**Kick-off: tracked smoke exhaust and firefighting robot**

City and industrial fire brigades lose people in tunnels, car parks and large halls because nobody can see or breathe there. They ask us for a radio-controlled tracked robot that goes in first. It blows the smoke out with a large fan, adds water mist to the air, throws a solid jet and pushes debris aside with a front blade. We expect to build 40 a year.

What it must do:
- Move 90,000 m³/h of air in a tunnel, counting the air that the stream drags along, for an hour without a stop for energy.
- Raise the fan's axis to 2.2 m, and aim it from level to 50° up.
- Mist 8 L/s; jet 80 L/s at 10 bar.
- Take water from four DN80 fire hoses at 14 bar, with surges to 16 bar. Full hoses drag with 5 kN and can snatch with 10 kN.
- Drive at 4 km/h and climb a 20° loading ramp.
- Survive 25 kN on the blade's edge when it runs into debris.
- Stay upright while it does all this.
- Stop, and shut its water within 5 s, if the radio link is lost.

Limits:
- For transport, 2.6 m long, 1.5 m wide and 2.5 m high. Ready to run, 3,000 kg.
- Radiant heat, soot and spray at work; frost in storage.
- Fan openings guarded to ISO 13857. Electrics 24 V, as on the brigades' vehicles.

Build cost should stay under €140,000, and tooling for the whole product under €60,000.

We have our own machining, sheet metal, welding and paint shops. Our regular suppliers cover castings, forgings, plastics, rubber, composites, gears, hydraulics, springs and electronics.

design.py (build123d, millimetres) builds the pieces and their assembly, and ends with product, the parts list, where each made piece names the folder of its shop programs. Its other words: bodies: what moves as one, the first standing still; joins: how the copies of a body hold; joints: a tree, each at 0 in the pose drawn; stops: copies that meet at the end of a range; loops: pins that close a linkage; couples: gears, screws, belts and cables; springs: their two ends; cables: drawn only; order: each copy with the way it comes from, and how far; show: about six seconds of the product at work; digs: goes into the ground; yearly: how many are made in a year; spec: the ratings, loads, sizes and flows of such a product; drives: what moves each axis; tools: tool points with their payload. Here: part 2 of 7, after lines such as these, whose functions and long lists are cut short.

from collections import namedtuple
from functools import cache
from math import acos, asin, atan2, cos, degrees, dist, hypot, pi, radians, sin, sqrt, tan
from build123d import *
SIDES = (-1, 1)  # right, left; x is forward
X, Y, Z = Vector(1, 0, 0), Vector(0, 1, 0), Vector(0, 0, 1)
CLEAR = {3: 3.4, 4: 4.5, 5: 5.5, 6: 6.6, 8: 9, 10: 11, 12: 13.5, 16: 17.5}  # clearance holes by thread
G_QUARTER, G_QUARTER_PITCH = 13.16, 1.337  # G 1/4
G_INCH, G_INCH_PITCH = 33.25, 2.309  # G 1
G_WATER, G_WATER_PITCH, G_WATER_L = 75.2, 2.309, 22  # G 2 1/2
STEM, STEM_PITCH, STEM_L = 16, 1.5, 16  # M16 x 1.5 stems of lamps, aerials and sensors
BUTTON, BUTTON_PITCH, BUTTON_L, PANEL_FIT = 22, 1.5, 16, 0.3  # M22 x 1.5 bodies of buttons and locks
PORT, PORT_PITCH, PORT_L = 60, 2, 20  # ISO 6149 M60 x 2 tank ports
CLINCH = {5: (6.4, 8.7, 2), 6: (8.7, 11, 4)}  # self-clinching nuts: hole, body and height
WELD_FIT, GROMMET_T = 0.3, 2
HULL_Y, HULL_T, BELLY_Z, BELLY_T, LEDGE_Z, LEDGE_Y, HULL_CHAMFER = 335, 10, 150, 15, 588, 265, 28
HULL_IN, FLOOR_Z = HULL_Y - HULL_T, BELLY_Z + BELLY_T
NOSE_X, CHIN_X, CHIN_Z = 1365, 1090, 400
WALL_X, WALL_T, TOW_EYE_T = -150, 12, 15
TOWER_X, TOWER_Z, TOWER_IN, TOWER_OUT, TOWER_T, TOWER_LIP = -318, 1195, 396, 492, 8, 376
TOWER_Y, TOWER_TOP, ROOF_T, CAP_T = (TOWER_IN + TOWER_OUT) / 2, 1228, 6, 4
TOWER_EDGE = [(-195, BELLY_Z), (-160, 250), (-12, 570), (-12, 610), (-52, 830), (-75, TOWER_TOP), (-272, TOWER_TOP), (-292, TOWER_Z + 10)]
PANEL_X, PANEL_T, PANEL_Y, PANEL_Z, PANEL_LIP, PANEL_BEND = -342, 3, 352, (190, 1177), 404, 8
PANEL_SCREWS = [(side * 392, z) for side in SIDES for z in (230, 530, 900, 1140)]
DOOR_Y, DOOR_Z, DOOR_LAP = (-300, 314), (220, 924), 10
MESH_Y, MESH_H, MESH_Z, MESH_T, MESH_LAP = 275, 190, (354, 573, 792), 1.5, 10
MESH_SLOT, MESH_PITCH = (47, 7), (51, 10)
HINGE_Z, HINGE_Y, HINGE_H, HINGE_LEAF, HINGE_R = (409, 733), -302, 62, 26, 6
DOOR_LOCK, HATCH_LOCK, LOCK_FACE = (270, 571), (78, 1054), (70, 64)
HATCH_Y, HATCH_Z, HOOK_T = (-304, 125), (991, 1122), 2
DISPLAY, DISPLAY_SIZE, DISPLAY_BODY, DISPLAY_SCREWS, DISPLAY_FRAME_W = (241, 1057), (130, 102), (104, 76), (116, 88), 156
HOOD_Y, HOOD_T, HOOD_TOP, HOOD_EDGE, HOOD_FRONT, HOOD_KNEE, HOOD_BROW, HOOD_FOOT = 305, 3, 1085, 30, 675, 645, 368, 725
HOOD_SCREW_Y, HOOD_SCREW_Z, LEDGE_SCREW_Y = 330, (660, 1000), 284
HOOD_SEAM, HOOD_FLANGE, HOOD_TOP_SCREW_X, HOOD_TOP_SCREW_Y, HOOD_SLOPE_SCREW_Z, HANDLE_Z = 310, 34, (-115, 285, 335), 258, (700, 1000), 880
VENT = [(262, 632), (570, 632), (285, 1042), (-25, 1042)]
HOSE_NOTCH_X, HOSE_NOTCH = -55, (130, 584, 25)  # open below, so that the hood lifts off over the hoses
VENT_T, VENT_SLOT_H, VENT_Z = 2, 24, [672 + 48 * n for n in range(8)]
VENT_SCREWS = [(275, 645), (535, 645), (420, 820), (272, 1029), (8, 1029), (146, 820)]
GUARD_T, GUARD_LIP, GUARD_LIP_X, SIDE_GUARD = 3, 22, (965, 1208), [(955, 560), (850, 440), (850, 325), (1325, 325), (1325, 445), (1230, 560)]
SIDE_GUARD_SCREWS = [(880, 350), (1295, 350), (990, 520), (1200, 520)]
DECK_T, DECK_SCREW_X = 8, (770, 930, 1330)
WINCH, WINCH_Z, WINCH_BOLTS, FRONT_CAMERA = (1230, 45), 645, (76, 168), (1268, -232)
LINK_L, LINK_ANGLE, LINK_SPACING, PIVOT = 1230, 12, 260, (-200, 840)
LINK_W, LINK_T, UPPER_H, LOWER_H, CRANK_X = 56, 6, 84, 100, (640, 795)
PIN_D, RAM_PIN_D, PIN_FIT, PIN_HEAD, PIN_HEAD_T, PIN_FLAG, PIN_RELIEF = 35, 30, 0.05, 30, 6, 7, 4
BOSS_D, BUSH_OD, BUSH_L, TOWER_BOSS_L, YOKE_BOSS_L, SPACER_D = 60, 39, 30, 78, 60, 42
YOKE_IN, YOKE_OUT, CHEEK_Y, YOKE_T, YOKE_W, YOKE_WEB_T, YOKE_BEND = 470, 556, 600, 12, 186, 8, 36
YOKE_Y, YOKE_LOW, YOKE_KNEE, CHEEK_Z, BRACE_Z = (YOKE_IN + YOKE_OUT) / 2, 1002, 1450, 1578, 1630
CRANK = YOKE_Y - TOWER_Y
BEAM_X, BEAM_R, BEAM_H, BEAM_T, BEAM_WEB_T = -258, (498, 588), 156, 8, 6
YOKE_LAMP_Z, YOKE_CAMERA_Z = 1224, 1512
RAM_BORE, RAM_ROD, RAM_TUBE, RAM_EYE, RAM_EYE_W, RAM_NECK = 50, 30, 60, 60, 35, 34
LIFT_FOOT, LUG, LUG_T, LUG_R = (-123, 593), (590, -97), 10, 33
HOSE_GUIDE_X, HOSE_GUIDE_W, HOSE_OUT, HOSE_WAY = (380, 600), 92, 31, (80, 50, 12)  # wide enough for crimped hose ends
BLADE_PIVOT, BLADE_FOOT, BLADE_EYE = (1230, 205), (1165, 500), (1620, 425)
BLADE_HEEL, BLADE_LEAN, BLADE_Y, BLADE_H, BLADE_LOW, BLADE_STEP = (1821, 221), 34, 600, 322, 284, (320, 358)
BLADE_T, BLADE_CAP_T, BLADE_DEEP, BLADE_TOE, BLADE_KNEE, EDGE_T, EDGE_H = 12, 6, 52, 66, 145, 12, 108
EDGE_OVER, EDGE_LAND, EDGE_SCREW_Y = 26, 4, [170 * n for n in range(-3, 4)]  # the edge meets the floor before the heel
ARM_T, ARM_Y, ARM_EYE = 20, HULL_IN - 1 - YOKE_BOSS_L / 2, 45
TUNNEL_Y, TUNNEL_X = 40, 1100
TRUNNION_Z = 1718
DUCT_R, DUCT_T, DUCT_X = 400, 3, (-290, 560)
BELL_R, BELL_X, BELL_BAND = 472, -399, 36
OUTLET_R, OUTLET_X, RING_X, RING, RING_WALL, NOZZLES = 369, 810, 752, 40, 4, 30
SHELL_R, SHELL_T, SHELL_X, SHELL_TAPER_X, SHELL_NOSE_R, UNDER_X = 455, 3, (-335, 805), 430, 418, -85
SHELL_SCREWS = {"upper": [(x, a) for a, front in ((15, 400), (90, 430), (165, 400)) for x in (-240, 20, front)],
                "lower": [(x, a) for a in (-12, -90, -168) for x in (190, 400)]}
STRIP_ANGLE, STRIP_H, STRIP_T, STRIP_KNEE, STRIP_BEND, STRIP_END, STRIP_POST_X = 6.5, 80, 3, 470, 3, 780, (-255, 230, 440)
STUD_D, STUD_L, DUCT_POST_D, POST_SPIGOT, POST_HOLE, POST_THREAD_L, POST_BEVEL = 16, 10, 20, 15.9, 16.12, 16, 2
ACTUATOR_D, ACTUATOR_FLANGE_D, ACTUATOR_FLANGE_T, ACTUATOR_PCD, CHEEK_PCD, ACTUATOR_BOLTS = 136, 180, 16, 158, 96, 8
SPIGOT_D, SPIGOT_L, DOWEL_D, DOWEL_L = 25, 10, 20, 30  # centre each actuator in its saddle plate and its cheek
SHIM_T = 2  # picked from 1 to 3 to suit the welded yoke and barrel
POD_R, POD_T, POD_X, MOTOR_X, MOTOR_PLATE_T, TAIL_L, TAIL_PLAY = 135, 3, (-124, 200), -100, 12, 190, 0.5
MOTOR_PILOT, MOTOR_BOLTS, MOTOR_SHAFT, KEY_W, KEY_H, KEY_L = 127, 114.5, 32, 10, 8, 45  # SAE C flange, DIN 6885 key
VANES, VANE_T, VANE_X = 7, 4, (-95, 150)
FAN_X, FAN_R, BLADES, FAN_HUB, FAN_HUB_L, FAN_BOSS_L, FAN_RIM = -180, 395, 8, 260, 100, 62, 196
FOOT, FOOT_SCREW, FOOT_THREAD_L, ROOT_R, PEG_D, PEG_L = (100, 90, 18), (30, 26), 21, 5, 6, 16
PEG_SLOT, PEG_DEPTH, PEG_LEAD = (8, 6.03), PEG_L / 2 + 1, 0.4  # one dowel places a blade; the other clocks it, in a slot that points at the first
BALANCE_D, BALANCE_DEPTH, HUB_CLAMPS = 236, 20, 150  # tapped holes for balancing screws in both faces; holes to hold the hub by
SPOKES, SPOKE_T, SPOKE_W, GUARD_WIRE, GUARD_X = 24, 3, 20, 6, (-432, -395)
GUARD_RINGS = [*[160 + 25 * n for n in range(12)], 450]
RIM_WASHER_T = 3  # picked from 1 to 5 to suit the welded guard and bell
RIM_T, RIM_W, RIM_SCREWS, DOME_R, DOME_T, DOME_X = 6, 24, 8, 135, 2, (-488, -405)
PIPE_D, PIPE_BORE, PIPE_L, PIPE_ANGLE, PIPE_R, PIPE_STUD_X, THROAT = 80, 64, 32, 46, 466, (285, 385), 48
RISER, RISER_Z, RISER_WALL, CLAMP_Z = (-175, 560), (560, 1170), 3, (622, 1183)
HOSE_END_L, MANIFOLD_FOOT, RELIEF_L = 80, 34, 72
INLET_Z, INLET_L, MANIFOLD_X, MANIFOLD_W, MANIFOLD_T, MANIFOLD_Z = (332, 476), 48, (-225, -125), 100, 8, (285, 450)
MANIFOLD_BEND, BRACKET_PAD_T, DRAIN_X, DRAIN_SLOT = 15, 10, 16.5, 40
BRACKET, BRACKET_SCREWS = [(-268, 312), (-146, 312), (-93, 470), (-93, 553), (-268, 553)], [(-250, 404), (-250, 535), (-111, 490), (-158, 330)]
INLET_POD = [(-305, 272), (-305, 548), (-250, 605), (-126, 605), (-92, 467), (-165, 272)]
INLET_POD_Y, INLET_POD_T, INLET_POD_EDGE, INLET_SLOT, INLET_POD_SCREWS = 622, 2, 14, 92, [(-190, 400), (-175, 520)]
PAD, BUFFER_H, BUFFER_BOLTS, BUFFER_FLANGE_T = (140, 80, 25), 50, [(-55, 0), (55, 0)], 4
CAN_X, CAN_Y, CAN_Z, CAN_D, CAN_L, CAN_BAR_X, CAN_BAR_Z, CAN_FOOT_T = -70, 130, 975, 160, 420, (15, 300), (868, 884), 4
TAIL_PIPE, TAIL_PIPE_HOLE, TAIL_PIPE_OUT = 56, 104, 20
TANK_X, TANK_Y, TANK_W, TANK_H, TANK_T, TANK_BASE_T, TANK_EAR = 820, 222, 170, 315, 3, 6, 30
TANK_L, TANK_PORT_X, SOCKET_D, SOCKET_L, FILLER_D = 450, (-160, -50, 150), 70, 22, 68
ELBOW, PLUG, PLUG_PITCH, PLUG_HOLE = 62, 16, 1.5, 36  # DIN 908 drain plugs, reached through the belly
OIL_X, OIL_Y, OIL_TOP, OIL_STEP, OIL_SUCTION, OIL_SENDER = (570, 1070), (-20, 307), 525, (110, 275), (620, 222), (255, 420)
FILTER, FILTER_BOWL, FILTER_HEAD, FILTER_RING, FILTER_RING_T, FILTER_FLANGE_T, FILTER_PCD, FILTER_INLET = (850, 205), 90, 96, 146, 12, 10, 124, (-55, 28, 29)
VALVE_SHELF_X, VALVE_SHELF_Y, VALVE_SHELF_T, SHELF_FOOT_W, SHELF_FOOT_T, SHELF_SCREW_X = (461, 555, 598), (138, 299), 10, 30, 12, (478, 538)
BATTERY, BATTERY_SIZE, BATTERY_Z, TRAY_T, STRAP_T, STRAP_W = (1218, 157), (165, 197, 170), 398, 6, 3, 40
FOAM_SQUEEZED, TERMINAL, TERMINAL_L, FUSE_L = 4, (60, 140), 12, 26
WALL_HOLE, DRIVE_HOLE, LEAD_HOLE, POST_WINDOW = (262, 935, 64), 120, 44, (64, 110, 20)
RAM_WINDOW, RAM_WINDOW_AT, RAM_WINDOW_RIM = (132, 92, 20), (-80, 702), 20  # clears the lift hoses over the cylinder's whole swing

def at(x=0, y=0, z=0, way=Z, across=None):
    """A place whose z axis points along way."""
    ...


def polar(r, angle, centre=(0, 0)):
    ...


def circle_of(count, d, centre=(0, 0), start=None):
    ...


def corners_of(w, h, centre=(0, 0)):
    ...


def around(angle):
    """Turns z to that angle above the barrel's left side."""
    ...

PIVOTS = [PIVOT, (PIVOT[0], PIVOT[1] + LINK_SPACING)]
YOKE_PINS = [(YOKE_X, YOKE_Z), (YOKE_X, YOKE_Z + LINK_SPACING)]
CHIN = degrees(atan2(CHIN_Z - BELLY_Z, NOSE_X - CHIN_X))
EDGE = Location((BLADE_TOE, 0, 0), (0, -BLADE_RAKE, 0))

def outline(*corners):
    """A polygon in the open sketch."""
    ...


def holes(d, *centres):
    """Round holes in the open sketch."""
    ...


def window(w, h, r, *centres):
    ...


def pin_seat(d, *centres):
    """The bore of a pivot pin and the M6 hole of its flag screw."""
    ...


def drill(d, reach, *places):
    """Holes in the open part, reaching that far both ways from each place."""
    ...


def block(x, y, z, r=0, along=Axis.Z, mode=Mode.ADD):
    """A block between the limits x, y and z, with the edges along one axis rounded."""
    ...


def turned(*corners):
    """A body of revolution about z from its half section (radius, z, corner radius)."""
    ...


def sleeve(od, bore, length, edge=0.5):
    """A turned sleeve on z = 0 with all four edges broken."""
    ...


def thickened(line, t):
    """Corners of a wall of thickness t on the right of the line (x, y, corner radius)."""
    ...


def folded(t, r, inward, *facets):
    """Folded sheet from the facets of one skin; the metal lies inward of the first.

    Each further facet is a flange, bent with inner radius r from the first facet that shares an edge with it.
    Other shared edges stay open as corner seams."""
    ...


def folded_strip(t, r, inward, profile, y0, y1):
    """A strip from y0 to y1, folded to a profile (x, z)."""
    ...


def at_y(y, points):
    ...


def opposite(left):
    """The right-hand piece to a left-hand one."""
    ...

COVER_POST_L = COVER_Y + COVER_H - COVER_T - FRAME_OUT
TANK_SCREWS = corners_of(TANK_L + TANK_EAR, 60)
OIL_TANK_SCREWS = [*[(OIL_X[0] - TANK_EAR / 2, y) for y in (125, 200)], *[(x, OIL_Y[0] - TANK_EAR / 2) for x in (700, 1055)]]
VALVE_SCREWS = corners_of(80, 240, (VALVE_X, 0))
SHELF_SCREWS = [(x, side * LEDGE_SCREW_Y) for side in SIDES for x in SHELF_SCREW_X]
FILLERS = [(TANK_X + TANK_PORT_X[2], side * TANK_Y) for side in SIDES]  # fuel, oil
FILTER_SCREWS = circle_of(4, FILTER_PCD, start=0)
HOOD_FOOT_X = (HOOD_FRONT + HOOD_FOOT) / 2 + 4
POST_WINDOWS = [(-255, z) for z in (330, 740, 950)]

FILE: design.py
def make_post_inner_plate():
    front, top = (centre + size / 2 + RAM_WINDOW_RIM for centre, size in zip(RAM_WINDOW_AT, RAM_WINDOW))
    with BuildPart() as plate:
        with BuildSketch(Plane.XZ):
            outline((TOWER_X + TOWER_T, BELLY_Z), (WALL_X + 8, BELLY_Z), (WALL_X + 8, 285), (front, TOWER_EDGE[3][1], 40), (front, top - RAM_WINDOW_RIM, 40),
                    *TOWER_EDGE[4:-1], (TOWER_X + TOWER_T, TOWER_Z))
            holes(PIN_D, *PIVOTS)
            holes(RAM_PIN_D, LIFT_FOOT)
            window(*POST_WINDOW, *POST_WINDOWS)  # a hand to the lowest lamp, and wires
            window(*RAM_WINDOW, RAM_WINDOW_AT)  # hoses of the lift cylinder
        extrude(amount=TOWER_T / 2, both=True)
    return plate.part


def make_post_cap():
    half = (TOWER_OUT - TOWER_IN) / 2 - TOWER_T
    with BuildPart() as cap:
        folded_strip(CAP_T, 5, X, [(TOWER_X + 2, TOWER_Z + 4), (TOWER_X + 34, TOWER_TOP + 2), (-198, TOWER_TOP + 2)], -half, half)
    return cap.part


def make_post_web():
    with BuildPart() as web:
        with BuildSketch():
            Rectangle(250, TOWER_OUT - TOWER_IN - 2 * TOWER_T, align=(Align.MIN, Align.CENTER))
        extrude(amount=TOWER_T)
    return web.part


def make_tow_eye():
    with BuildPart() as eye:
        with BuildSketch(Plane.XZ):
            outline((-210, BELLY_Z), (TOWER_X - 10, BELLY_Z), (TOWER_X - 22, BELLY_Z + 26, 10), (TOWER_X - 62, BELLY_Z + 26, 20),
                    (TOWER_X - 62, BELLY_Z - 50, 30), (-300, BELLY_Z - 40, 10))
            holes(26, (TOWER_X - 34, BELLY_Z - 15))
        extrude(amount=TOW_EYE_T / 2, both=True)
    return eye.part


def on_chin(x, out=0):
    """The point of the chin's outer face at x, or that far inside it."""
    return x, BELLY_Z + (x - CHIN_X) * tan(radians(CHIN)) + out / cos(radians(CHIN))


def make_tunnel_web():
    front = NOSE_X - BELLY_T
    with BuildPart() as web:
        with BuildSketch(Plane.XZ):
            outline(on_chin(TUNNEL_X + 10, BELLY_T), (*on_chin(front, BELLY_T), 27), (front, 565), (TUNNEL_X, 565, 20), (TUNNEL_X, 220))
            pin_seat(RAM_PIN_D, BLADE_FOOT)
        extrude(amount=TOWER_T / 2, both=True)
    return web.part


def make_arm_lug():
    with BuildPart() as lug:
        with BuildSketch(Plane.XZ):
            outline(on_chin(CHIN_X + 25), (BLADE_PIVOT[0] + 55, BELLY_Z + 4, 45), on_chin(1320))
            pin_seat(PIN_D, BLADE_PIVOT)
        extrude(amount=YOKE_T / 2, both=True)
    return lug.part


def make_engine_pad():
    with BuildPart() as pad:
        with BuildSketch():
            RectangleRounded(*PAD[:2], 15)
            holes(10, *BUFFER_BOLTS)
        extrude(amount=PAD[2])
    return pad.part


STRAP_SCREWS = [(BATTERY[0] + u * (BATTERY_SIZE[0] / 2 + 20), 0) for u in SIDES]
TRAY_Y = (TUNNEL_Y + TOWER_T, HULL_IN)


def make_battery_tray():
    with BuildPart() as tray:
        with BuildSketch():
            outline((TUNNEL_X, TRAY_Y[0] - BATTERY[1]), (1333, TRAY_Y[0] - BATTERY[1]), (1333, TRAY_Y[1] - BATTERY[1]), (TUNNEL_X, TRAY_Y[1] - BATTERY[1]))
            holes(CLEAR[8], *STRAP_SCREWS)  # locate the posts for welding
        extrude(amount=TRAY_T / 2, both=True)
    return tray.part


def make_battery_strap():
    """Bridges the battery from front to rear and presses on it through foam pads; a lip reaches down each of its sides."""
    x, y, w = BATTERY_SIZE[0] / 2 + FOAM_SQUEEZED, BATTERY_SIZE[1] / 2 + FOAM_SQUEEZED, STRAP_W / 2
    top = BATTERY_SIZE[2] + FOAM_SQUEEZED - COVER_POST_L
    across = lambda a, b: [(a[0], -w, a[1]), (a[0], w, a[1]), (b[0], w, b[1]), (b[0], -w, b[1])]
    cross = [(x, -w), (x, w), (w, w), (w, y), (-w, y), (-w, w), (-x, w), (-x, -w), (-w, -w), (-w, -y), (w, -y), (w, -w)]
    with BuildPart() as strap:
        folded(STRAP_T, 3, Z, [(u, v, top) for u, v in cross], *[across((s * x, top), (s * x, 0)) for s in SIDES],
               *[[(-w, s * y, top), (w, s * y, top), (w, s * y, top - 25), (-w, s * y, top - 25)] for s in SIDES],
               *[across((s * x, 0), (s * (x + 28), 0)) for s in SIDES])
        drill(CLEAR[8], STRAP_T + 1, *[at(u - BATTERY[0]) for u, v in STRAP_SCREWS])
    return strap.part


def make_tank_base():
    with BuildPart() as base:
        with BuildSketch():
            RectangleRounded(TANK_L + 2 * TANK_EAR, TANK_W + 10, 10)
            holes(CLEAR[10], *TANK_SCREWS)
            holes(PLUG, (0, 0))
        extrude(amount=TANK_BASE_T)
    return base.part


def make_tank_hoop():
    with BuildPart() as hoop:
        folded_strip(TANK_T, 4, X, [(-TANK_L / 2, 0), (-TANK_L / 2, TANK_H), (TANK_L / 2, TANK_H), (TANK_L / 2, 0)], TANK_T - TANK_W / 2, TANK_W / 2 - TANK_T)
        drill(PORT + 3, TANK_T + 1, *[at(x, 0, TANK_H) for x in TANK_PORT_X])
    return hoop.part


def make_tank_side():
    with BuildPart() as side:
        with BuildSketch(Plane.XZ):
            outline((-TANK_L / 2, 0), (TANK_L / 2, 0), (TANK_L / 2, TANK_H, 7), (-TANK_L / 2, TANK_H, 7))
        extrude(amount=TANK_T / 2, both=True)
    return side.part


OIL_LOW = FLOOR_Z + TANK_BASE_T
OIL_SECTION = [(OIL_Y[1], OIL_TOP), (OIL_STEP[0], OIL_TOP), OIL_STEP, (OIL_Y[0], OIL_STEP[1]), (OIL_Y[0], OIL_LOW), (OIL_Y[1], OIL_LOW)]


def make_oil_tank_base():
    (rear, front), (inner, outer) = (OIL_X[0] - TANK_EAR, OIL_X[1] + 4), (OIL_Y[0] - TANK_EAR, OIL_Y[1] + 5)
    with BuildPart() as base:
        with BuildSketch():
            outline((rear, inner, 10), (front, inner, 6), (front, outer, 6), (rear, outer, 10))
            holes(CLEAR[10], *OIL_TANK_SCREWS)
            holes(PLUG, (TANK_X, TANK_Y))
        extrude(amount=TANK_BASE_T)
    return base.part


def make_oil_tank_hoop():
    """Top, inner side and step; it lies between the ends of the wall."""
    rear, front = OIL_X[0] + TANK_T, OIL_X[1] - TANK_T
    with BuildPart() as hoop:
        folded(TANK_T, 4, -Z, *[[(rear, *a), (rear, *b), (front, *b), (front, *a)] for a, b in zip(OIL_SECTION, OIL_SECTION[1:-1])])
        block((rear, front), (OIL_Y[0] - TANK_EAR, OIL_Y[1] - TANK_T), (OIL_LOW, OIL_TOP), 4, mode=Mode.INTERSECT)
        drill(PORT + 3, TANK_T + 1, at(*FILLERS[1], OIL_TOP), at(OIL_SUCTION[0], OIL_Y[0], OIL_SUCTION[1], Y))
        drill(FILTER_BOWL + 2, TANK_T + 1, at(*FILTER, OIL_TOP))
    return hoop.part


def make_oil_tank_wall():
    """The outer side and both ends."""
    with BuildPart() as wall:
        folded(TANK_T, 4, -Y, at_y(OIL_Y[1], [(OIL_X[0], OIL_LOW), (OIL_X[1], OIL_LOW), (OIL_X[1], OIL_TOP), (OIL_X[0], OIL_TOP)]),
               *[[(x, y, z) for y, z in OIL_SECTION] for x in OIL_X])
        drill(PORT + 3, TANK_T + 1, at(OIL_X[0], *OIL_SENDER, X))
    return wall.part


def make_filter_ring():
    with BuildPart() as ring:
        with BuildSketch():
            Circle(FILTER_RING / 2)
            holes(FILTER_BOWL + 1, (0, 0))
            holes(8, *FILTER_SCREWS)
        extrude(amount=FILTER_RING_T)
    return ring.part


def make_valve_shelf():
    """Bridges the flywheel housing from ledge to ledge; the hoses go down in front of its arms."""
    (rear, arm, front), (body, end) = VALVE_SHELF_X, VALVE_SHELF_Y
    half = [(front, body, 6), (arm, body, 10), (arm, end, 6), (rear, end, 6)]
    with BuildPart() as shelf:
        with BuildSketch():
            outline(*half, *[(x, -y, r) for x, y, r in half[::-1]])
            holes(CLEAR[10], *VALVE_SCREWS)
            holes(CLEAR[8], *SHELF_SCREWS)
        extrude(amount=-VALVE_SHELF_T)
    return shelf.part


def make_shelf_foot():
    with BuildPart() as foot:
        with BuildSketch():
            RectangleRounded(span(VALVE_SHELF_X), SHELF_FOOT_W, 6)
            holes(CLEAR[8], *[(side * span(SHELF_SCREW_X) / 2, 0) for side in SIDES])
        extrude(amount=SHELF_FOOT_T)
    return foot.part


# ---------------------------------------------------------------- covers

HINGE_SCREWS = [[(HINGE_Y + u * 17, z + v * 18) for z in HINGE_Z for v in SIDES] for u in SIDES]  # on the panel, on the door


def span(limits, less=0):
    return limits[1] - limits[0] - 2 * less


def middle(*limits):
    return tuple((a + b) / 2 for a, b in limits)


def make_rear_panel():
    deep, (low, high) = TOWER_X - PANEL_T - PANEL_X, PANEL_Z
    face = lambda y, z: (PANEL_X, y * PANEL_Y, z)
    root = lambda y, z: (PANEL_X + deep, y * (PANEL_Y + deep), z)
    with BuildPart() as panel:
        folded(PANEL_T, PANEL_BEND, X, [face(-1, low), face(1, low), face(1, high), face(-1, high)],
               *[[face(s, low), face(s, high), root(s, high + deep), root(s, low - deep)] for s in SIDES],
               [face(-1, high), face(1, high), root(1, high + deep), root(-1, high + deep)],
               [face(-1, low), face(1, low), root(1, low - deep), root(-1, low - deep)],
               *[[root(s, low - deep), root(s, high + deep), (PANEL_X + deep, s * PANEL_LIP, TOWER_Z), (PANEL_X + deep, s * PANEL_LIP, BELLY_Z + 1)] for s in SIDES],
               [root(-1, low - deep), root(1, low - deep), (PANEL_X + deep, PANEL_LIP - 10, BELLY_Z), (PANEL_X + deep, 10 - PANEL_LIP, BELLY_Z)])
        with BuildSketch(Plane.YZ.offset(PANEL_X)):
            with Locations(middle(DOOR_Y, DOOR_Z)):
                RectangleRounded(span(DOOR_Y, DOOR_LAP), span(DOOR_Z, DOOR_LAP), 10)
            with Locations(middle(HATCH_Y, HATCH_Z)):
                RectangleRounded(span(HATCH_Y, DOOR_LAP), span(HATCH_Z, DOOR_LAP), 8)
            with Locations(DISPLAY):
                RectangleRounded(DISPLAY_BODY[0] + 1, DISPLAY_BODY[1] + 1, 3)
            with Locations(*corners_of(*DISPLAY_SCREWS, DISPLAY)):
                Circle(CLEAR[4] / 2)
            with Locations(*HINGE_SCREWS[0]):
                Circle(CLINCH[5][0] / 2)
        extrude(amount=PANEL_T, mode=Mode.SUBTRACT)
        drill(CLEAR[6], PANEL_T + 1, *[at(TOWER_X, y, z, X) for y, z in PANEL_SCREWS])
    return panel.part


def make_door():
    with BuildPart() as door:
        with BuildSketch(Plane.YZ):
            with Locations(middle(DOOR_Y, DOOR_Z)):
                RectangleRounded(span(DOOR_Y), span(DOOR_Z), 14)
            window(2 * MESH_Y, MESH_H, 6, *[(0, z) for z in MESH_Z])
            with Locations((DOOR_LOCK[0] - 18, DOOR_LOCK[1])):
                RectangleRounded(104, 104, 8)  # land for the lock
            holes(BUTTON + PANEL_FIT, DOOR_LOCK)
            holes(CLINCH[5][0], *HINGE_SCREWS[1])
        extrude(amount=PANEL_T)
    return door.part


def mesh_slots(free):
    """Middles of the staggered slots; free leaves room for the door lock."""
    rows, columns = int(MESH_H / MESH_PITCH[1]), int(2 * MESH_Y / MESH_PITCH[0])
    slots = [((u - columns / 2 + 0.25 + v % 2 / 2) * MESH_PITCH[0], (v - rows / 2 + 0.5) * MESH_PITCH[1]) for v in range(rows) for u in range(columns)]
    return [(x, y) for x, y in slots if not (free and x > 185 and abs(y) < 58)]


def mesh_panel(free):
    w, h = MESH_Y + MESH_LAP / 2, MESH_H / 2 + MESH_LAP
    notch = [(w, -46), (222, -46), (222, 46), (w, 46)] if free else []
    slot = SlotOverall(*MESH_SLOT).wire()
    with BuildPart() as panel:
        rim = Wire.make_polygon([(-w, -h), (w, -h), *notch, (w, h), (-w, h)])
        extrude(Face(rim, [slot.moved(Location(p)) for p in mesh_slots(free)]), amount=MESH_T, dir=Z, clean=False)
    return panel.part


def make_mesh_panel():
    return mesh_panel(False)


def make_lock_mesh_panel():
    return mesh_panel(True)


def make_hatch():
    with BuildPart() as hatch:
        with BuildSketch(Plane.YZ):
            with Locations(middle(HATCH_Y, HATCH_Z)):
                RectangleRounded(span(HATCH_Y), span(HATCH_Z), 12)
            holes(BUTTON + PANEL_FIT, HATCH_LOCK)
        extrude(amount=PANEL_T)
    return hatch.part


def make_display_frame():
    """A raised land round the display, level with the hatch."""
    with BuildPart() as frame:
        with BuildSketch(Plane.YZ):
            RectangleRounded(DISPLAY_FRAME_W, span(HATCH_Z), 12)
            window(DISPLAY_BODY[0] + 1, DISPLAY_BODY[1] + 1, 3, (0, 0))
            holes(CLEAR[4], *corners_of(*DISPLAY_SCREWS))
        extrude(amount=PANEL_T)
    return frame.part


def make_hatch_frame():
    """Lies in the panel's opening and keeps the hatch from sliding; open at the hook's end."""
    with BuildPart() as frame:
        with BuildSketch(Plane.YZ):
            with Locations(middle(HATCH_Y, HATCH_Z)):
                RectangleRounded(span(HATCH_Y, DOOR_LAP + 0.5), span(HATCH_Z, DOOR_LAP + 0.5), 8)
                with Locations((-DOOR_LAP, 0)):
                    RectangleRounded(span(HATCH_Y, DOOR_LAP), span(HATCH_Z, 2 * DOOR_LAP), 4, mode=Mode.SUBTRACT)
        extrude(amount=PANEL_T)
    return frame.part


def make_hatch_hook():
    """Reaches behind the rear panel at the end opposite the lock."""
    with BuildPart() as hook:
        folded_strip(HOOK_T, 2, Z, [(70, 0), (40, 0), (16, PANEL_T + 0.5), (-10, PANEL_T + 0.5)], -40, 40)
    return hook.part


def on_slope(z):
    """x of the hood's sloping front at height z."""
    return HOOD_FRONT - (z - HOOD_KNEE) * (HOOD_FRONT - HOOD_BROW) / (HOOD_TOP - HOOD_KNEE)


SLOPE_WAY = Vector(HOOD_TOP - HOOD_KNEE, 0, HOOD_FRONT - HOOD_BROW).normalized()
HOOD_NARROW = HOOD_Y - HOOD_EDGE + 1


def panel_screws(side):
    """On the hood's skin: two of the top panel, then three of the front."""
    return [*[at(x, side * HOOD_TOP_SCREW_Y, HOOD_TOP) for x in HOOD_TOP_SCREW_X], *[at(on_slope(z), side * LEDGE_SCREW_Y, z, SLOPE_WAY) for z in HOOD_SLOPE_SCREW_Z]]


def vent_outline(inset, mode=Mode.ADD):
    """The louvre panel's parallelogram, made smaller by inset."""
    add(Face(Face(Wire.make_polygon(VENT)).outer_wire().offset_2d(-inset, Kind.INTERSECTION)), mode=mode)


@cache
def make_left_hood_side():
    """Its flanges lie under the top panel and the front."""
    rear, eave, top, foot = WALL_X + HOOD_T, HOOD_TOP - HOOD_EDGE, HOOD_TOP - HOOD_T, HOOD_KNEE + 1
    ridge = HOOD_Y - HOOD_EDGE + HOOD_T
    under = lambda z: (on_slope(z) - HOOD_T / SLOPE_WAY.X, z)
    with BuildPart() as side:
        folded(HOOD_T, 4, -Y,
               at_y(HOOD_Y, [(rear, LEDGE_Z), (under(foot)[0], LEDGE_Z), under(foot), under(eave), (rear, eave)]),
               at_y(HOOD_Y, [(rear, eave), under(eave)]) + at_y(ridge, [under(top), (rear, top)]),
               at_y(ridge, [(rear, top), under(top)]) + at_y(ridge - HOOD_FLANGE, [(HOOD_BROW - 12, top), (rear, top)]),
               at_y(HOOD_Y, [under(foot), under(eave)]) + at_y(HOOD_Y - HOOD_FLANGE, [under(eave - 10), under(foot + 10)]),
               [(rear, y, z) for y, z in ((HOOD_Y, LEDGE_Z), (HOOD_Y, eave), (HOOD_SCREW_Y + 15, eave - 15), (HOOD_SCREW_Y + 15, LEDGE_Z + 15))])
        drill(CLINCH[6][0], 2 * HOOD_T + 1, *panel_screws(1))
        with BuildSketch(Plane.XZ.offset(-HOOD_Y)):
            vent_outline(24)
            with Locations((HOSE_NOTCH_X, LEDGE_Z)):
                RectangleRounded(*HOSE_NOTCH)
            with Locations(*VENT_SCREWS):
                Circle(CLINCH[6][0] / 2)
        extrude(amount=HOOD_T, mode=Mode.SUBTRACT)
        drill(CLEAR[8], HOOD_T + 1, *[at(WALL_X, HOOD_SCREW_Y, z, X) for z in HOOD_SCREW_Z])
    return side.part


def make_right_hood_side():
    return opposite(make_left_hood_side())


EXHAUST = (215, CAN_Y)

def make_hood_top():
    with BuildPart() as top:
        with BuildSketch(Plane.XY.offset(HOOD_TOP)):
            outline((WALL_X + 1, -HOOD_NARROW, 3), (HOOD_SEAM - 1, -HOOD_NARROW, 3), (HOOD_SEAM - 1, HOOD_NARROW, 3), (WALL_X + 1, HOOD_NARROW, 3))
            holes(CLEAR[6], *[(x, side * HOOD_TOP_SCREW_Y) for side in SIDES for x in HOOD_TOP_SCREW_X[:2]])
            holes(TAIL_PIPE_HOLE, EXHAUST)  # tail pipe
        extrude(amount=-HOOD_T)
    return top.part


def make_hood_front():
    y, eave = HOOD_Y - 1, HOOD_TOP - HOOD_EDGE
    across = lambda x, z, half: [(x, -half, z), (x, half, z)]
    with BuildPart() as front:
        folded(HOOD_T, 4, -Z,
               across(HOOD_SEAM, HOOD_TOP, HOOD_NARROW) + across(HOOD_BROW, HOOD_TOP, HOOD_NARROW)[::-1],
               across(HOOD_BROW, HOOD_TOP, HOOD_NARROW) + [(on_slope(eave), y, eave)] + across(HOOD_FRONT, HOOD_KNEE, y)[::-1] + [(on_slope(eave), -y, eave)],
               across(HOOD_FRONT, HOOD_KNEE, y) + across(HOOD_FRONT, LEDGE_Z + HOOD_T, y)[::-1],
               across(HOOD_FRONT, LEDGE_Z + HOOD_T, y) + across(HOOD_FOOT - 1, LEDGE_Z + HOOD_T, y)[::-1])
        drill(CLEAR[8], HOOD_T + 1, *[at(HOOD_FOOT_X, side * LEDGE_SCREW_Y, LEDGE_Z) for side in SIDES])
        drill(CLEAR[6], HOOD_T + 1, *[place for side in SIDES for place in panel_screws(side)[2:]])
    return front.part


@cache
def make_left_louvre_panel():
    """Lies on the hood's side, and turns over its chamfer."""
    (x0, z0), (x1, _), (x2, z1), (x3, _) = VENT
    y, eave, lip = HOOD_Y + VENT_T, HOOD_TOP - HOOD_EDGE + VENT_T * tan(radians(22.5)), HOOD_EDGE - 6
    ends = lambda z: (x0 + (x3 - x0) * (z - z0) / (z1 - z0), x1 + (x2 - x1) * (z - z0) / (z1 - z0))
    knee = [(x, y, eave) for x in ends(eave)]
    with BuildPart() as panel:
        folded(VENT_T, 4 + HOOD_T, -Y, at_y(y, VENT[:2]) + knee[::-1], knee + [(x, y - lip, eave + lip) for x in ends(eave + lip)[::-1]])
        fillet(panel.edges().filter_by(Axis.Y).group_by(Axis.Z)[0], 22)
        with BuildSketch(Plane.XZ.offset(-y)):
            for z in VENT_Z:
                with Locations((sum(ends(z)) / 2, z)):
                    RectangleRounded(span(ends(z), 38), VENT_SLOT_H, 8)
            with Locations(*VENT_SCREWS):
                Circle(CLEAR[6] / 2)
        extrude(amount=VENT_T, mode=Mode.SUBTRACT)
    return panel.part


def make_right_louvre_panel():
    return opposite(make_left_louvre_panel())


@cache
def make_left_side_guard():
    """Wraps over the hull's chamfer into a notch of the deck."""
    lift = GUARD_T * tan(radians(22.5)) + 0.2
    face = [(x, z + lift if z == SIDE_GUARD[0][1] else z) for x, z in SIDE_GUARD]
    y, (rear, knee), front = HULL_Y + GUARD_T, face[0], face[-1][0]
    top = LEDGE_Z + GUARD_T
    ridge, lip = y + knee - top, [(x, top) for x in GUARD_LIP_X]
    with BuildPart() as guard:
        folded(GUARD_T, 5, -Y, at_y(y, face), at_y(y, [(rear, knee), (front, knee)]) + at_y(ridge, lip[::-1]), at_y(ridge, lip) + at_y(ridge - GUARD_LIP, lip[::-1]))
        drill(CLEAR[6], GUARD_T + 1, *[at(x, y, z, Y) for x, z in SIDE_GUARD_SCREWS])
        block((915, 940), (HULL_Y - 1, y + 1), (400, 490), 6, Axis.Y, Mode.SUBTRACT)
    return guard.part


def make_right_side_guard():
    return opposite(make_left_side_guard())


DECK_SCREWS = [(x, side * LEDGE_SCREW_Y) for side in SIDES for x in DECK_SCREW_X]
WINCH_LEAD = (WINCH[0] - 115, WINCH[1] - 150)


def make_deck():
    with BuildPart() as deck:
        with BuildSketch():
            outline((HOOD_FOOT, 2 - HOOD_Y), (NOSE_X, 2 - HOOD_Y, 12), (NOSE_X, HOOD_Y - 2, 12), (HOOD_FOOT, HOOD_Y - 2))
            window(span(GUARD_LIP_X, -4), 2 * GUARD_LIP, 4, *[(sum(GUARD_LIP_X) / 2, side * (HOOD_Y - 2)) for side in SIDES])
            holes(CLEAR[8], *DECK_SCREWS, *corners_of(*WINCH_BOLTS, WINCH))
            holes(STEM + PANEL_FIT, FRONT_CAMERA)
            holes(LEAD_HOLE, WINCH_LEAD)
            holes(FILLER_D + 4, *FILLERS)
            holes(FILTER_HEAD + 4, FILTER)  # the element comes out through the deck
        extrude(amount=DECK_T)
    return deck.part


# ---------------------------------------------------------------- water inlets

RELIEF_PORT = at(MANIFOLD_X[0], 0, sum(INLET_Z) / 2, -X)
INLET_PORTS = [at(MANIFOLD_X[0], 0, z, -X) for z in INLET_Z]


def manifold_channel():
    (rear, front), (low, knee), half = MANIFOLD_X, MANIFOLD_Z, MANIFOLD_W / 2
    cheek = [(rear, low), (rear + MANIFOLD_FOOT, low), (front, knee), (front, RISER_Z[0]), (rear, RISER_Z[0])]
    with BuildPart() as channel:
        folded(MANIFOLD_T, MANIFOLD_BEND, X, [(rear, -half, low), (rear, half, low), (rear, half, RISER_Z[0]), (rear, -half, RISER_Z[0])], at_y(-half, cheek),
               at_y(half, cheek))
    return channel.part


def make_manifold_body():
    with BuildPart() as body:
        add(manifold_channel())
        drill(PIPE_BORE, MANIFOLD_T + 2, *INLET_PORTS)
        drill(G_INCH, MANIFOLD_T + 1, RELIEF_PORT)
    return body.part


def make_manifold_front():
    (rear, front), (low, knee), half = MANIFOLD_X, MANIFOLD_Z, MANIFOLD_W / 2 - MANIFOLD_T
    with BuildPart() as plate:
        folded_strip(MANIFOLD_T, MANIFOLD_BEND, -X, [(front, RISER_Z[0]), (front, knee), (rear + MANIFOLD_FOOT, low)], -half, half)
    return plate.part


def make_manifold_floor():
    with BuildPart() as floor:
        with BuildSketch():
            outline((0, -MANIFOLD_W / 2, 20), (MANIFOLD_FOOT + 2, -MANIFOLD_W / 2), (MANIFOLD_FOOT + 2, MANIFOLD_W / 2), (0, MANIFOLD_W / 2, 20))
            holes(G_QUARTER, (DRAIN_X, 0))
        extrude(amount=MANIFOLD_T)
    return floor.part


def make_manifold_top():
    with BuildPart() as top:
        with BuildSketch():
            RectangleRounded(span(MANIFOLD_X), MANIFOLD_W, 3)
            holes(PIPE_D - 2 * RISER_WALL, (0, 0))
        extrude(amount=MANIFOLD_T)
    return top.part


def bracket_plate(t, hole):
    with BuildPart() as plate:
        with BuildSketch(Plane.XZ):
            outline(*[(x, z, 10) for x, z in BRACKET])
            holes(hole, *BRACKET_SCREWS)
        extrude(amount=t / 2, both=True)
    return plate.part


def make_manifold_bracket():
    """Lies flat on the manifold's inner cheek."""
    return bracket_plate(MANIFOLD_T, CLEAR[10])


def make_manifold_pad():
    return bracket_plate(BRACKET_PAD_T, 10)


def make_riser():
    with BuildPart() as riser:
        with BuildSketch():
            Circle(PIPE_D / 2)
            Circle(PIPE_D / 2 - RISER_WALL, mode=Mode.SUBTRACT)
        extrude(amount=span(RISER_Z) - MANIFOLD_T)
    return riser.part


def thread_end(z, way):
    """Half section of a G 2 1/2 male end at z, with its relief."""
    r = G_WATER / 2
    return [(PIPE_BORE / 2, z), (r - 2, z), (r, z + 2 * way), (r, z + (G_WATER_L - 5) * way), (r - 2, z + (G_WATER_L - 5) * way),
            (r - 2, z + G_WATER_L * way), (PIPE_D / 2, z + G_WATER_L * way)]


def make_inlet_stub():
    return turned((PIPE_D / 2, 0), (PIPE_BORE / 2, 0), *thread_end(INLET_L, -1))


def make_barrel_pipe():
    return turned((PIPE_D / 2, 0), (PIPE_BORE / 2, 0), *thread_end(PIPE_L, -1))


def make_cover_stud():
    return sleeve(STUD_D, 6, STUD_L)


@cache
def make_left_inlet_pod():
    (rear, low), (_, shoulder), peak = INLET_POD[:3]
    e, inner = INLET_POD_EDGE, TOWER_OUT + BRACKET_PAD_T + MANIFOLD_T + 1
    slope = atan2(peak[1] - shoulder, peak[0] - rear)
    face = [(rear + e, low), (rear + e, shoulder - e * tan(pi / 4 - slope / 2)), (peak[0] + e / sin(slope), peak[1]), *INLET_POD[3:]]
    back = lambda y: [(rear, y, low), (rear, y, shoulder)]
    wall = lambda a, b: at_y(INLET_POD_Y, [a, b]) + at_y(inner, [b, a])
    with BuildPart() as pod:
        folded(INLET_POD_T, 4, -Y, at_y(INLET_POD_Y, face),
               at_y(INLET_POD_Y, face[:2]) + back(INLET_POD_Y - e)[::-1],
               back(INLET_POD_Y - e) + back(inner)[::-1],
               at_y(INLET_POD_Y, face[1:3]) + at_y(INLET_POD_Y - e, [peak, INLET_POD[1]]),  # the bevel runs on up the shoulder
               at_y(INLET_POD_Y - e, INLET_POD[1:3]) + at_y(inner, [peak, INLET_POD[1]]),
               at_y(INLET_POD_Y, face[2:4]) + at_y(inner, [face[3], peak]) + at_y(INLET_POD_Y - e, [peak]),
               *[wall(a, b) for a, b in zip(face[3:], face[4:])],
               at_y(INLET_POD_Y, [face[-1], face[0]]) + [back(INLET_POD_Y - e)[0], back(inner)[0], (face[-1][0], inner, low)])
        with BuildSketch(Plane.YZ.offset(rear)):
            with Locations(*[(RISER[1] - 60, z) for z in INLET_Z]):
                SlotOverall(2 * (INLET_POD_Y - e - 7 - RISER[1] + 60), INLET_SLOT)
        extrude(amount=INLET_POD_T, mode=Mode.SUBTRACT)
        with BuildSketch(Plane.XY.offset(peak[1])):
            with Locations((RISER[0], RISER[1] - 60)):
                SlotCenterToCenter(120, PIPE_D + 3, rotation=90)
        extrude(amount=-INLET_POD_T, mode=Mode.SUBTRACT)
        with BuildSketch(Plane.XY.offset(low)):
            with Locations((MANIFOLD_X[0] + DRAIN_X, RISER[1] - 60)):
                SlotCenterToCenter(120, DRAIN_SLOT, rotation=90)
        extrude(amount=INLET_POD_T, mode=Mode.SUBTRACT)
        drill(CLEAR[6], INLET_POD_T + 1, *[at(x, INLET_POD_Y, z, Y) for x, z in INLET_POD_SCREWS])
    return pod.part


def make_right_inlet_pod():
    return opposite(make_left_inlet_pod())


# ---------------------------------------------------------------- lift

def link_side(h):
    """One cranked side of a link; the rear pivot is the origin, and the plate lies from y = 0 to its thickness."""
    (a, b), r = CRANK_X, h / 2
    with BuildPart() as side:
        folded(LINK_T, 14, Y, *[[(x0, y0, -r), (x1, y1, -r), (x1, y1, r), (x0, y0, r)]
                               for x0, y0, x1, y1 in ((-r, 0, a, 0), (a, 0, b, CRANK), (b, CRANK, LINK_L + r, CRANK))])
        with BuildSketch(Plane.XZ):
            with Locations((LINK_L / 2, 0)):
                SlotCenterToCenter(LINK_L, h)
            holes(BOSS_D + WELD_FIT, (0, 0), (LINK_L, 0))
        extrude(amount=2 * CRANK, both=True, mode=Mode.INTERSECT)
    return side.part


def make_lower_link_side():
    return link_side(LOWER_H)


def make_upper_link_side():
    return link_side(UPPER_H)


def make_link_flange():
    (a, b), half = CRANK_X, LINK_W / 2 - LINK_T
    shift = LINK_T * tan(atan2(CRANK, b - a) / 2)
    with BuildPart() as flange:
        with BuildSketch():
            outline((0, -half), (a - shift, -half, 14), (b - shift, CRANK - half, 20), (LINK_L, CRANK - half),
                    (LINK_L, CRANK + half), (b, CRANK + half, 14), (a, half, 20), (0, half))
        extrude(amount=LINK_T / 2, both=True)
    return flange.part


def make_tower_boss():
    return sleeve(BOSS_D, BUSH_OD, TOWER_BOSS_L, 1)


def make_yoke_boss():
    return sleeve(BOSS_D, BUSH_OD, YOKE_BOSS_L, 1)


def make_lift_lug():
    with BuildPart() as lug:
        with BuildSketch(Plane.XZ):
            outline((LUG[0] - 135, -LOWER_H / 2), (LUG[0] + 12, LUG[1] - LUG_R - 12, LUG_R), (LUG[0] + 75, -LOWER_H / 2 - 25), (LUG[0] + 48, -LOWER_H / 2))
            pin_seat(RAM_PIN_D, LUG)
        extrude(amount=LUG_T / 2, both=True)
    return lug.part


def make_hose_guide():
    """Stands out from a link's inner side along z."""
    with BuildPart() as guide:
        with BuildSketch(Plane.YZ):
            outline((-HOSE_GUIDE_W / 2, 0), (HOSE_GUIDE_W / 2, 0), (HOSE_GUIDE_W / 2, 2 * HOSE_OUT, 15), (-HOSE_GUIDE_W / 2, 2 * HOSE_OUT, 15))
            window(*HOSE_WAY, (0, HOSE_OUT))
        extrude(amount=LINK_T / 2, both=True)
    return guide.part


def pivot_pin(d, length):
    """Hardened pin below z = 0; a screw through the rim of its head keeps it in and stops it turning."""
    r, head = (d - PIN_FIT) / 2, (d + PIN_HEAD) / 2
    with BuildPart() as pin:
        add(turned((0, -length), (r - 1.5, -length), (r, 3 - length), (r, -PIN_RELIEF), (r - 0.3, 1.1 - PIN_RELIEF), (r - 0.3, 0, 0.8), (head, 0),
                   (head, PIN_HEAD_T - 0.5), (head - 0.5, PIN_HEAD_T), (0, PIN_HEAD_T)))
        drill(CLEAR[6], PIN_HEAD_T / 2 + 0.5, at(d / 2 + PIN_FLAG, 0, PIN_HEAD_T / 2))
    return pin.part


TOWER_PIN_L, YOKE_PIN_L, ROD_PIN_L = TOWER_OUT - TOWER_IN + 3, YOKE_OUT - YOKE_IN + 3, LINK_W + 3
SPACER_L = (TOWER_OUT - TOWER_IN - 2 * TOWER_T - RAM_EYE_W - 1) / 2


def make_tower_pin():
    return pivot_pin(PIN_D, TOWER_PIN_L)


def make_yoke_pin():
    return pivot_pin(PIN_D, YOKE_PIN_L)


def make_foot_pin():
    return pivot_pin(RAM_PIN_D, TOWER_PIN_L)


def make_rod_pin():
    return pivot_pin(RAM_PIN_D, ROD_PIN_L)


def make_eye_spacer():
    return sleeve(SPACER_D, RAM_PIN_D + 0.5, SPACER_L)


CHEEK_SLOPE = degrees(atan2(CHEEK_Y - YOKE_OUT, CHEEK_Z - YOKE_KNEE))
CHEEK_CAMERA_Y = YOKE_OUT + (YOKE_CAMERA_Z - YOKE_KNEE) * tan(radians(CHEEK_SLOPE))


def upright(y0, z0, y1, z1):
    return [(-YOKE_W / 2, y0, z0), (YOKE_W / 2, y0, z0), (YOKE_W / 2, y1, z1), (-YOKE_W / 2, y1, z1)]


@cache
def make_left_cheek():
    with BuildPart() as cheek:
        folded(YOKE_T, YOKE_BEND, -Y, upright(YOKE_OUT, YOKE_LOW, YOKE_OUT, YOKE_KNEE), upright(YOKE_OUT, YOKE_KNEE, CHEEK_Y, CHEEK_Z),
               upright(CHEEK_Y, CHEEK_Z, CHEEK_Y, TRUNNION_Z))
        with BuildSketch(Plane.XZ.offset(-CHEEK_Y)):
            with Locations((0, TRUNNION_Z)):
                Circle(YOKE_W / 2)
        extrude(amount=YOKE_T)
        drill(CLEAR[10], YOKE_T + 1, *[at(x, CHEEK_Y, z, Y) for x, z in circle_of(ACTUATOR_BOLTS, CHEEK_PCD, (0, TRUNNION_Z))])
        drill(DOWEL_D, YOKE_T + 1, at(0, CHEEK_Y, TRUNNION_Z, Y))
        drill(PIN_D, YOKE_T + 1, *[at(0, YOKE_OUT, z, Y) for x, z in YOKE_PINS])
        drill(6, YOKE_T + 1, *[at(PIN_D / 2 + PIN_FLAG, YOKE_OUT, z, Y) for x, z in YOKE_PINS])
        drill(STEM, YOKE_T + 1, at(0, YOKE_OUT, YOKE_LAMP_Z, Y), at(0, CHEEK_CAMERA_Y, YOKE_CAMERA_Z, (0, *polar(1, -CHEEK_SLOPE))))
    return cheek.part


def make_right_cheek():
    return opposite(make_left_cheek())


def make_cheek_shim():
    with BuildPart() as shim:
        with BuildSketch():
            Circle(ACTUATOR_D / 2)
            holes(CLEAR[10], *circle_of(ACTUATOR_BOLTS, CHEEK_PCD))
            holes(DOWEL_D + 1, (0, 0))
        extrude(amount=SHIM_T)
    return shim.part


BRACE_SLOPE = atan2(CHEEK_Y - YOKE_T - YOKE_IN, BRACE_Z - YOKE_KNEE)
YOKE_WINDOW_Z = 1250


def make_yoke_inner_plate():
    tip = (CHEEK_Y - YOKE_T - YOKE_T * cos(BRACE_SLOPE), BRACE_Z - YOKE_T * cos(BRACE_SLOPE) / tan(BRACE_SLOPE))
    with BuildPart() as plate:
        folded(YOKE_T, YOKE_BEND, Y, upright(YOKE_IN, YOKE_LOW, YOKE_IN, YOKE_KNEE), upright(YOKE_IN, YOKE_KNEE, *tip))
        drill(PIN_D, YOKE_T + 1, *[at(0, YOKE_IN, z, Y) for x, z in YOKE_PINS])
        drill(LEAD_HOLE, YOKE_T + 1, at(0, YOKE_IN, YOKE_WINDOW_Z, Y))
    return plate.part


def yoke_web(low):
    """Closes the post between its inner plate and its cheek, from low upward."""
    inner, outer, top = YOKE_IN + YOKE_T, YOKE_OUT - YOKE_T, CHEEK_Z - 12
    inner_knee, outer_knee = YOKE_KNEE - YOKE_T * tan(BRACE_SLOPE / 2), YOKE_KNEE + YOKE_T * tan(radians(CHEEK_SLOPE / 2))
    with BuildPart() as web:
        with BuildSketch(Plane.YZ):
            outline((inner, low), (outer, low), (outer, outer_knee, YOKE_BEND + YOKE_T), (outer + (top - outer_knee) * tan(radians(CHEEK_SLOPE)), top),
                    (inner + (top - inner_knee) * tan(BRACE_SLOPE), top), (inner, inner_knee, YOKE_BEND))
        extrude(amount=YOKE_WEB_T / 2, both=True)
    return web.part


def make_yoke_front_web():
    return yoke_web(YOKE_LOW)


def make_yoke_rear_web():
    return yoke_web(YOKE_PINS[1][1] + UPPER_H / 2 + 8)


def make_beam_flange():
    with BuildPart() as flange:
        with BuildSketch():
            Circle(BEAM_R[1])
            Circle(BEAM_R[0], mode=Mode.SUBTRACT)
            Rectangle(2 * BEAM_R[1], 2 * YOKE_IN, align=(Align.MIN, Align.CENTER), mode=Mode.INTERSECT)
        extrude(amount=BEAM_T)
    return flange.part


BEAM_WEBS = {"rear": BEAM_R[0] + 4, "front": BEAM_R[1] - 4 - BEAM_WEB_T}


def beam_arc(r):
    return 2 * degrees(asin(YOKE_IN / (r + BEAM_WEB_T)))


def beam_web(r):
    half = beam_arc(r) / 2
    with BuildPart() as web:
        with BuildSketch(Plane.XZ.rotated((0, 0, -half))):
            outline((r, 0), (r + BEAM_WEB_T, 0), (r + BEAM_WEB_T, BEAM_H - 2 * BEAM_T), (r, BEAM_H - 2 * BEAM_T))
        revolve(axis=Axis.Z, revolution_arc=2 * half)
    return web.part


def make_beam_rear_web():
    return beam_web(BEAM_WEBS["rear"])


def make_beam_front_web():
    return beam_web(BEAM_WEBS["front"])


# ---------------------------------------------------------------- blade: x is square to its back, z runs up it from the heel

BLADE_IN = BLADE_Y - BLADE_T
BLADE_CREST = [(-BLADE_IN, BLADE_H), (-BLADE_STEP[1], BLADE_H), (-BLADE_STEP[0], BLADE_LOW), (BLADE_STEP[0], BLADE_LOW), (BLADE_STEP[1], BLADE_H), (BLADE_IN, BLADE_H)]
EDGE_SCREW_Z = 45


def on_blade(z):
    """The point of the blade's back at z above its heel, in the side view."""
    return polar(z, 90 + BLADE_LEAN, BLADE_HEEL)


def make_blade_back():
    with BuildPart() as back:
        with BuildSketch(Plane.YZ):
            outline((BLADE_IN, 0), (-BLADE_IN, 0), *BLADE_CREST)
        extrude(amount=BLADE_T)
    return back.part


def make_blade_face():
    knee = [(BLADE_DEEP, y, BLADE_KNEE) for y in (BLADE_IN, -BLADE_IN)]
    with BuildPart() as face:
        folded(BLADE_T, 36, -X, knee + [(BLADE_DEEP, y, z) for y, z in BLADE_CREST], knee + [(BLADE_TOE, y, 0) for y in (-BLADE_IN, BLADE_IN)])
        drill(12, BLADE_T + 1, *[EDGE * at(0, y, EDGE_SCREW_Z, X) for y in EDGE_SCREW_Y])
    return face.part


def make_blade_cap():
    half = BLADE_DEEP / 2 - BLADE_T
    with BuildPart() as cap:
        folded_strip(BLADE_CAP_T, 14, -Z, BLADE_CREST, -half, half)
    return cap.part


def make_blade_sole():
    with BuildPart() as sole:
        with BuildSketch():
            Rectangle(BLADE_TOE - 2 * BLADE_T - 1, 2 * BLADE_IN, align=(Align.MIN, Align.CENTER))
        extrude(amount=BLADE_T)
    return sole.part


def make_blade_end():
    with BuildPart() as end:
        with BuildSketch(Plane.XZ):
            outline((0, 0), (BLADE_TOE + EDGE_T, 0, 3), (BLADE_DEEP, BLADE_KNEE, 200), (BLADE_DEEP + 4, BLADE_H + 8, 3), (0, BLADE_H, 3))
        extrude(amount=BLADE_T / 2, both=True)
    return end.part


def make_wear_edge():
    with BuildPart() as edge:
        with BuildSketch(Plane.YZ):
            with Locations((0, EDGE_H / 2 - EDGE_OVER)):
                Rectangle(2 * BLADE_IN - 4, EDGE_H)
            holes(CLEAR[12], *[(y, EDGE_SCREW_Z) for y in EDGE_SCREW_Y])
        extrude(amount=EDGE_T)
        chamfer(edge.edges().filter_by(Axis.Y).group_by(Axis.Z)[0].sort_by(Axis.X)[-1], EDGE_T - EDGE_LAND)
    return edge.part


def make_blade_arm():
    x, z = BLADE_PIVOT
    with BuildPart() as arm:
        with BuildSketch(Plane.XZ):
            outline((x, z - ARM_EYE), (1670, 185, 200), on_blade(8), on_blade(245), (1575, 272, 260), (1380, 268, 200), (x, z + ARM_EYE))
            with Locations(BLADE_PIVOT):
                Circle(ARM_EYE)
            holes(BOSS_D + WELD_FIT, BLADE_PIVOT)
        extrude(amount=ARM_T / 2, both=True)
    return arm.part


def make_blade_lug():
    with BuildPart() as lug:
        with BuildSketch(Plane.XZ):
            outline(on_blade(150), on_blade(280), (BLADE_EYE[0] - 42, BLADE_EYE[1] + 32, 30), (BLADE_EYE[0] - 30, BLADE_EYE[1] - 42, 30))
            pin_seat(RAM_PIN_D, BLADE_EYE)
        extrude(amount=LUG_T / 2, both=True)
    return lug.part


# ---------------------------------------------------------------- barrel: pieces of revolution stand on z, the others lie along x

HOSE_ANGLE, HOSE_SLOT = -157, (120, 50)  # the way of the fan hoses through saddle, duct and pod
SHELL_SPOTS = SHELL_SCREWS["upper"] + SHELL_SCREWS["lower"]
STRIP_SPOTS = [(x, angle) for angle in (180 - STRIP_ANGLE, STRIP_ANGLE) for x in STRIP_POST_X]
SHELL_POST_L, STRIP_POST_L = SHELL_R - SHELL_T - DUCT_R - DUCT_T - 0.1, SHELL_R + 0.5 - DUCT_R - DUCT_T
TAIL_SCREWS = [(POD_X[1] - 12, 90 + 120 * n) for n in range(3)]
RIM_X, RIM_R = BELL_X + 1, BELL_R - RIM_T - RIM_WASHER_T - 0.1
RIM_HOLES = [(RIM_X + RIM_W / 2, 7.5 + 360 * n / RIM_SCREWS) for n in range(RIM_SCREWS)]


def radial(x, angle, r):
    return around(angle) * at(x, 0, r)


def rolled(r, t, limits):
    """A rolled and seam-welded cylinder along x."""
    with BuildPart() as tube:
        with BuildSketch(Plane.YZ.offset(limits[0])):
            Circle(r + t)
            Circle(r, mode=Mode.SUBTRACT)
        extrude(amount=span(limits))
    return tube.part


def hose_slot(r, t):
    """A window that is cut in the flat blank before rolling: its walls stand square to the sheet."""
    arc = degrees(HOSE_SLOT[1] / (r + t / 2))
    section = Face(Wire.make_polygon([radial(side * HOSE_SLOT[0] / 2, HOSE_ANGLE - arc / 2, out).position
                                      for side, out in ((-1, r - 1), (1, r - 1), (1, r + t + 1), (-1, r + t + 1))]))
    add(Solid.revolve(section, arc, Axis.X), mode=Mode.SUBTRACT)


def make_duct():
    with BuildPart() as duct:
        add(rolled(DUCT_R, DUCT_T, DUCT_X))
        hose_slot(DUCT_R, DUCT_T)
        drill(POST_HOLE, DUCT_T + 1, *[radial(x, angle, DUCT_R) for x, angle in SHELL_SPOTS + STRIP_SPOTS])
    return duct.part


def make_motor_pod():
    with BuildPart() as pod:
        add(rolled(POD_R - POD_T, POD_T, POD_X))
        hose_slot(POD_R - POD_T, POD_T)
        drill(CLEAR[5], POD_T + 1, *[radial(x, angle, POD_R) for x, angle in TAIL_SCREWS])
    return pod.part


def make_guard_rim():
    with BuildPart() as rim:
        add(rolled(RIM_R, RIM_T, (RIM_X, RIM_X + RIM_W)))
        drill(6, RIM_T + 1, *[radial(x, angle, RIM_R + RIM_T) for x, angle in RIM_HOLES])
    return rim.part


# Inner faces of the spun pieces: radius, z from the clamped face, corner radius
BELL_L = DUCT_X[0] - BELL_X - DUCT_T
BELL = [(DUCT_R, 0), (DUCT_R + 8, 0, 8), (BELL_R, BELL_L - BELL_BAND, 15), (BELL_R, BELL_L)]
OUTLET = [(OUTLET_R - 9, 0), (OUTLET_R, 0, 5.5), (OUTLET_R, 135, 100), (DUCT_R, 230, 100), (DUCT_R, OUTLET_X - DUCT_X[1])]
DOME = [(0, 0), (55, 0, 230), (DOME_R - DOME_T, 38, 28), (DOME_R - DOME_T, span(DOME_X) - DOME_T)]
TAIL_R = POD_R - 2 * POD_T - TAIL_PLAY
TAIL = [(0, 0), (50, 0, 30), (TAIL_R, TAIL_L - 45, 60), (TAIL_R, TAIL_L)]
TAIL_X = POD_X[1] - 24 + TAIL_L


def make_intake_bell():
    with BuildPart() as bell:
        add(turned(*thickened(BELL, DUCT_T)))
        drill(CLEAR[6], DUCT_T + 1, *[BELL_PLACE.inverse() * radial(x, angle, BELL_R) for x, angle in RIM_HOLES])
    return bell.part


def make_outlet_cone():
    return turned(*thickened(OUTLET, DUCT_T))


def make_guard_dome():
    return turned(*thickened(DOME, DOME_T))


def make_tail_cone():
    with BuildPart() as cone:
        add(turned(*thickened(TAIL, POD_T)))
        drill(CLINCH[5][0], 5, *[TAIL_PLACE.inverse() * radial(x, angle, POD_R - POD_T) for x, angle in TAIL_SCREWS])
    return cone.part


BELL_PLACE, TAIL_PLACE = at(DUCT_X[0] - DUCT_T, way=-X), at(TAIL_X, way=-X)
SPOKE_R = (DOME_R, RIM_R)


def guard_x(r):
    return GUARD_X[0] + span(GUARD_X) * (r - SPOKE_R[0]) / span(SPOKE_R)


def make_guard_spoke():
    with BuildPart() as spoke:
        with BuildSketch(Plane.XZ):
            outline(*[(guard_x(r), r) for r in SPOKE_R], *[(guard_x(r) + SPOKE_W, r) for r in SPOKE_R[::-1]])
            with Locations(*[(guard_x(r) - 2, r) for r in GUARD_RINGS]):
                SlotCenterToCenter(6, GUARD_WIRE + WELD_FIT, mode=Mode.SUBTRACT)
        extrude(amount=SPOKE_T / 2, both=True)
    return spoke.part


def make_guard_ring(n):
    with BuildPart() as ring:
        Torus(GUARD_RINGS[n], GUARD_WIRE / 2)
    return ring.part


def make_guide_vane():
    with BuildPart() as vane:
        with BuildSketch(Plane.XZ):
            outline((VANE_X[0], POD_R), (VANE_X[1], POD_R), (VANE_X[1] - 40, DUCT_R - 0.1), (VANE_X[0] + 20, DUCT_R - 0.1))
        extrude(amount=VANE_T / 2, both=True)
    return vane.part


def make_motor_plate():
    with BuildPart() as plate:
        with BuildSketch():
            Circle(POD_R - POD_T - 0.05)
            holes(MOTOR_PILOT + 0.3, (0, 0))
            holes(CLEAR[12], *corners_of(MOTOR_BOLTS, MOTOR_BOLTS))
        extrude(amount=MOTOR_PLATE_T)
    return plate.part


FOOT_SCREWS = [(side * FOOT_SCREW[0], -side * FOOT_SCREW[1]) for side in SIDES]
FOOT_PEGS = [(x, -y) for x, y in FOOT_SCREWS]
PEG_SLOT_ANGLE = degrees(atan2(FOOT_SCREW[1], FOOT_SCREW[0]))
FAN_BLADES = [around(90 + 360 * n / BLADES) for n in range(BLADES)]
KEY_TOP, KEYWAY_W = MOTOR_SHAFT / 2 + 3.3, KEY_W + 0.08  # DIN 6885, sliding fit D10
HUB_PLACE = at(FAN_X + FAN_HUB_L / 2, way=-X)  # the hub's z runs from its front face to the rear
HUB_HOLES, HUB_PEGS = ([HUB_PLACE.inverse() * turn * at(FAN_X + x, y, FAN_HUB / 2) for turn in FAN_BLADES for x, y in spots] for spots in (FOOT_SCREWS, FOOT_PEGS))
BALANCE_HOLES = [at(x, y, z, way) for z, way in ((0, -Z), (FAN_HUB_L, Z)) for x, y in circle_of(BLADES, BALANCE_D)]


def peg_hole():
    """A reamed hole below z = 0 for half a dowel, with the drill's point."""
    r = PEG_D / 2
    return turned((0, 0), (r + PEG_LEAD, 0), (r, -PEG_LEAD), (r, -PEG_DEPTH), (0, -PEG_DEPTH - r * tan(radians(31))))
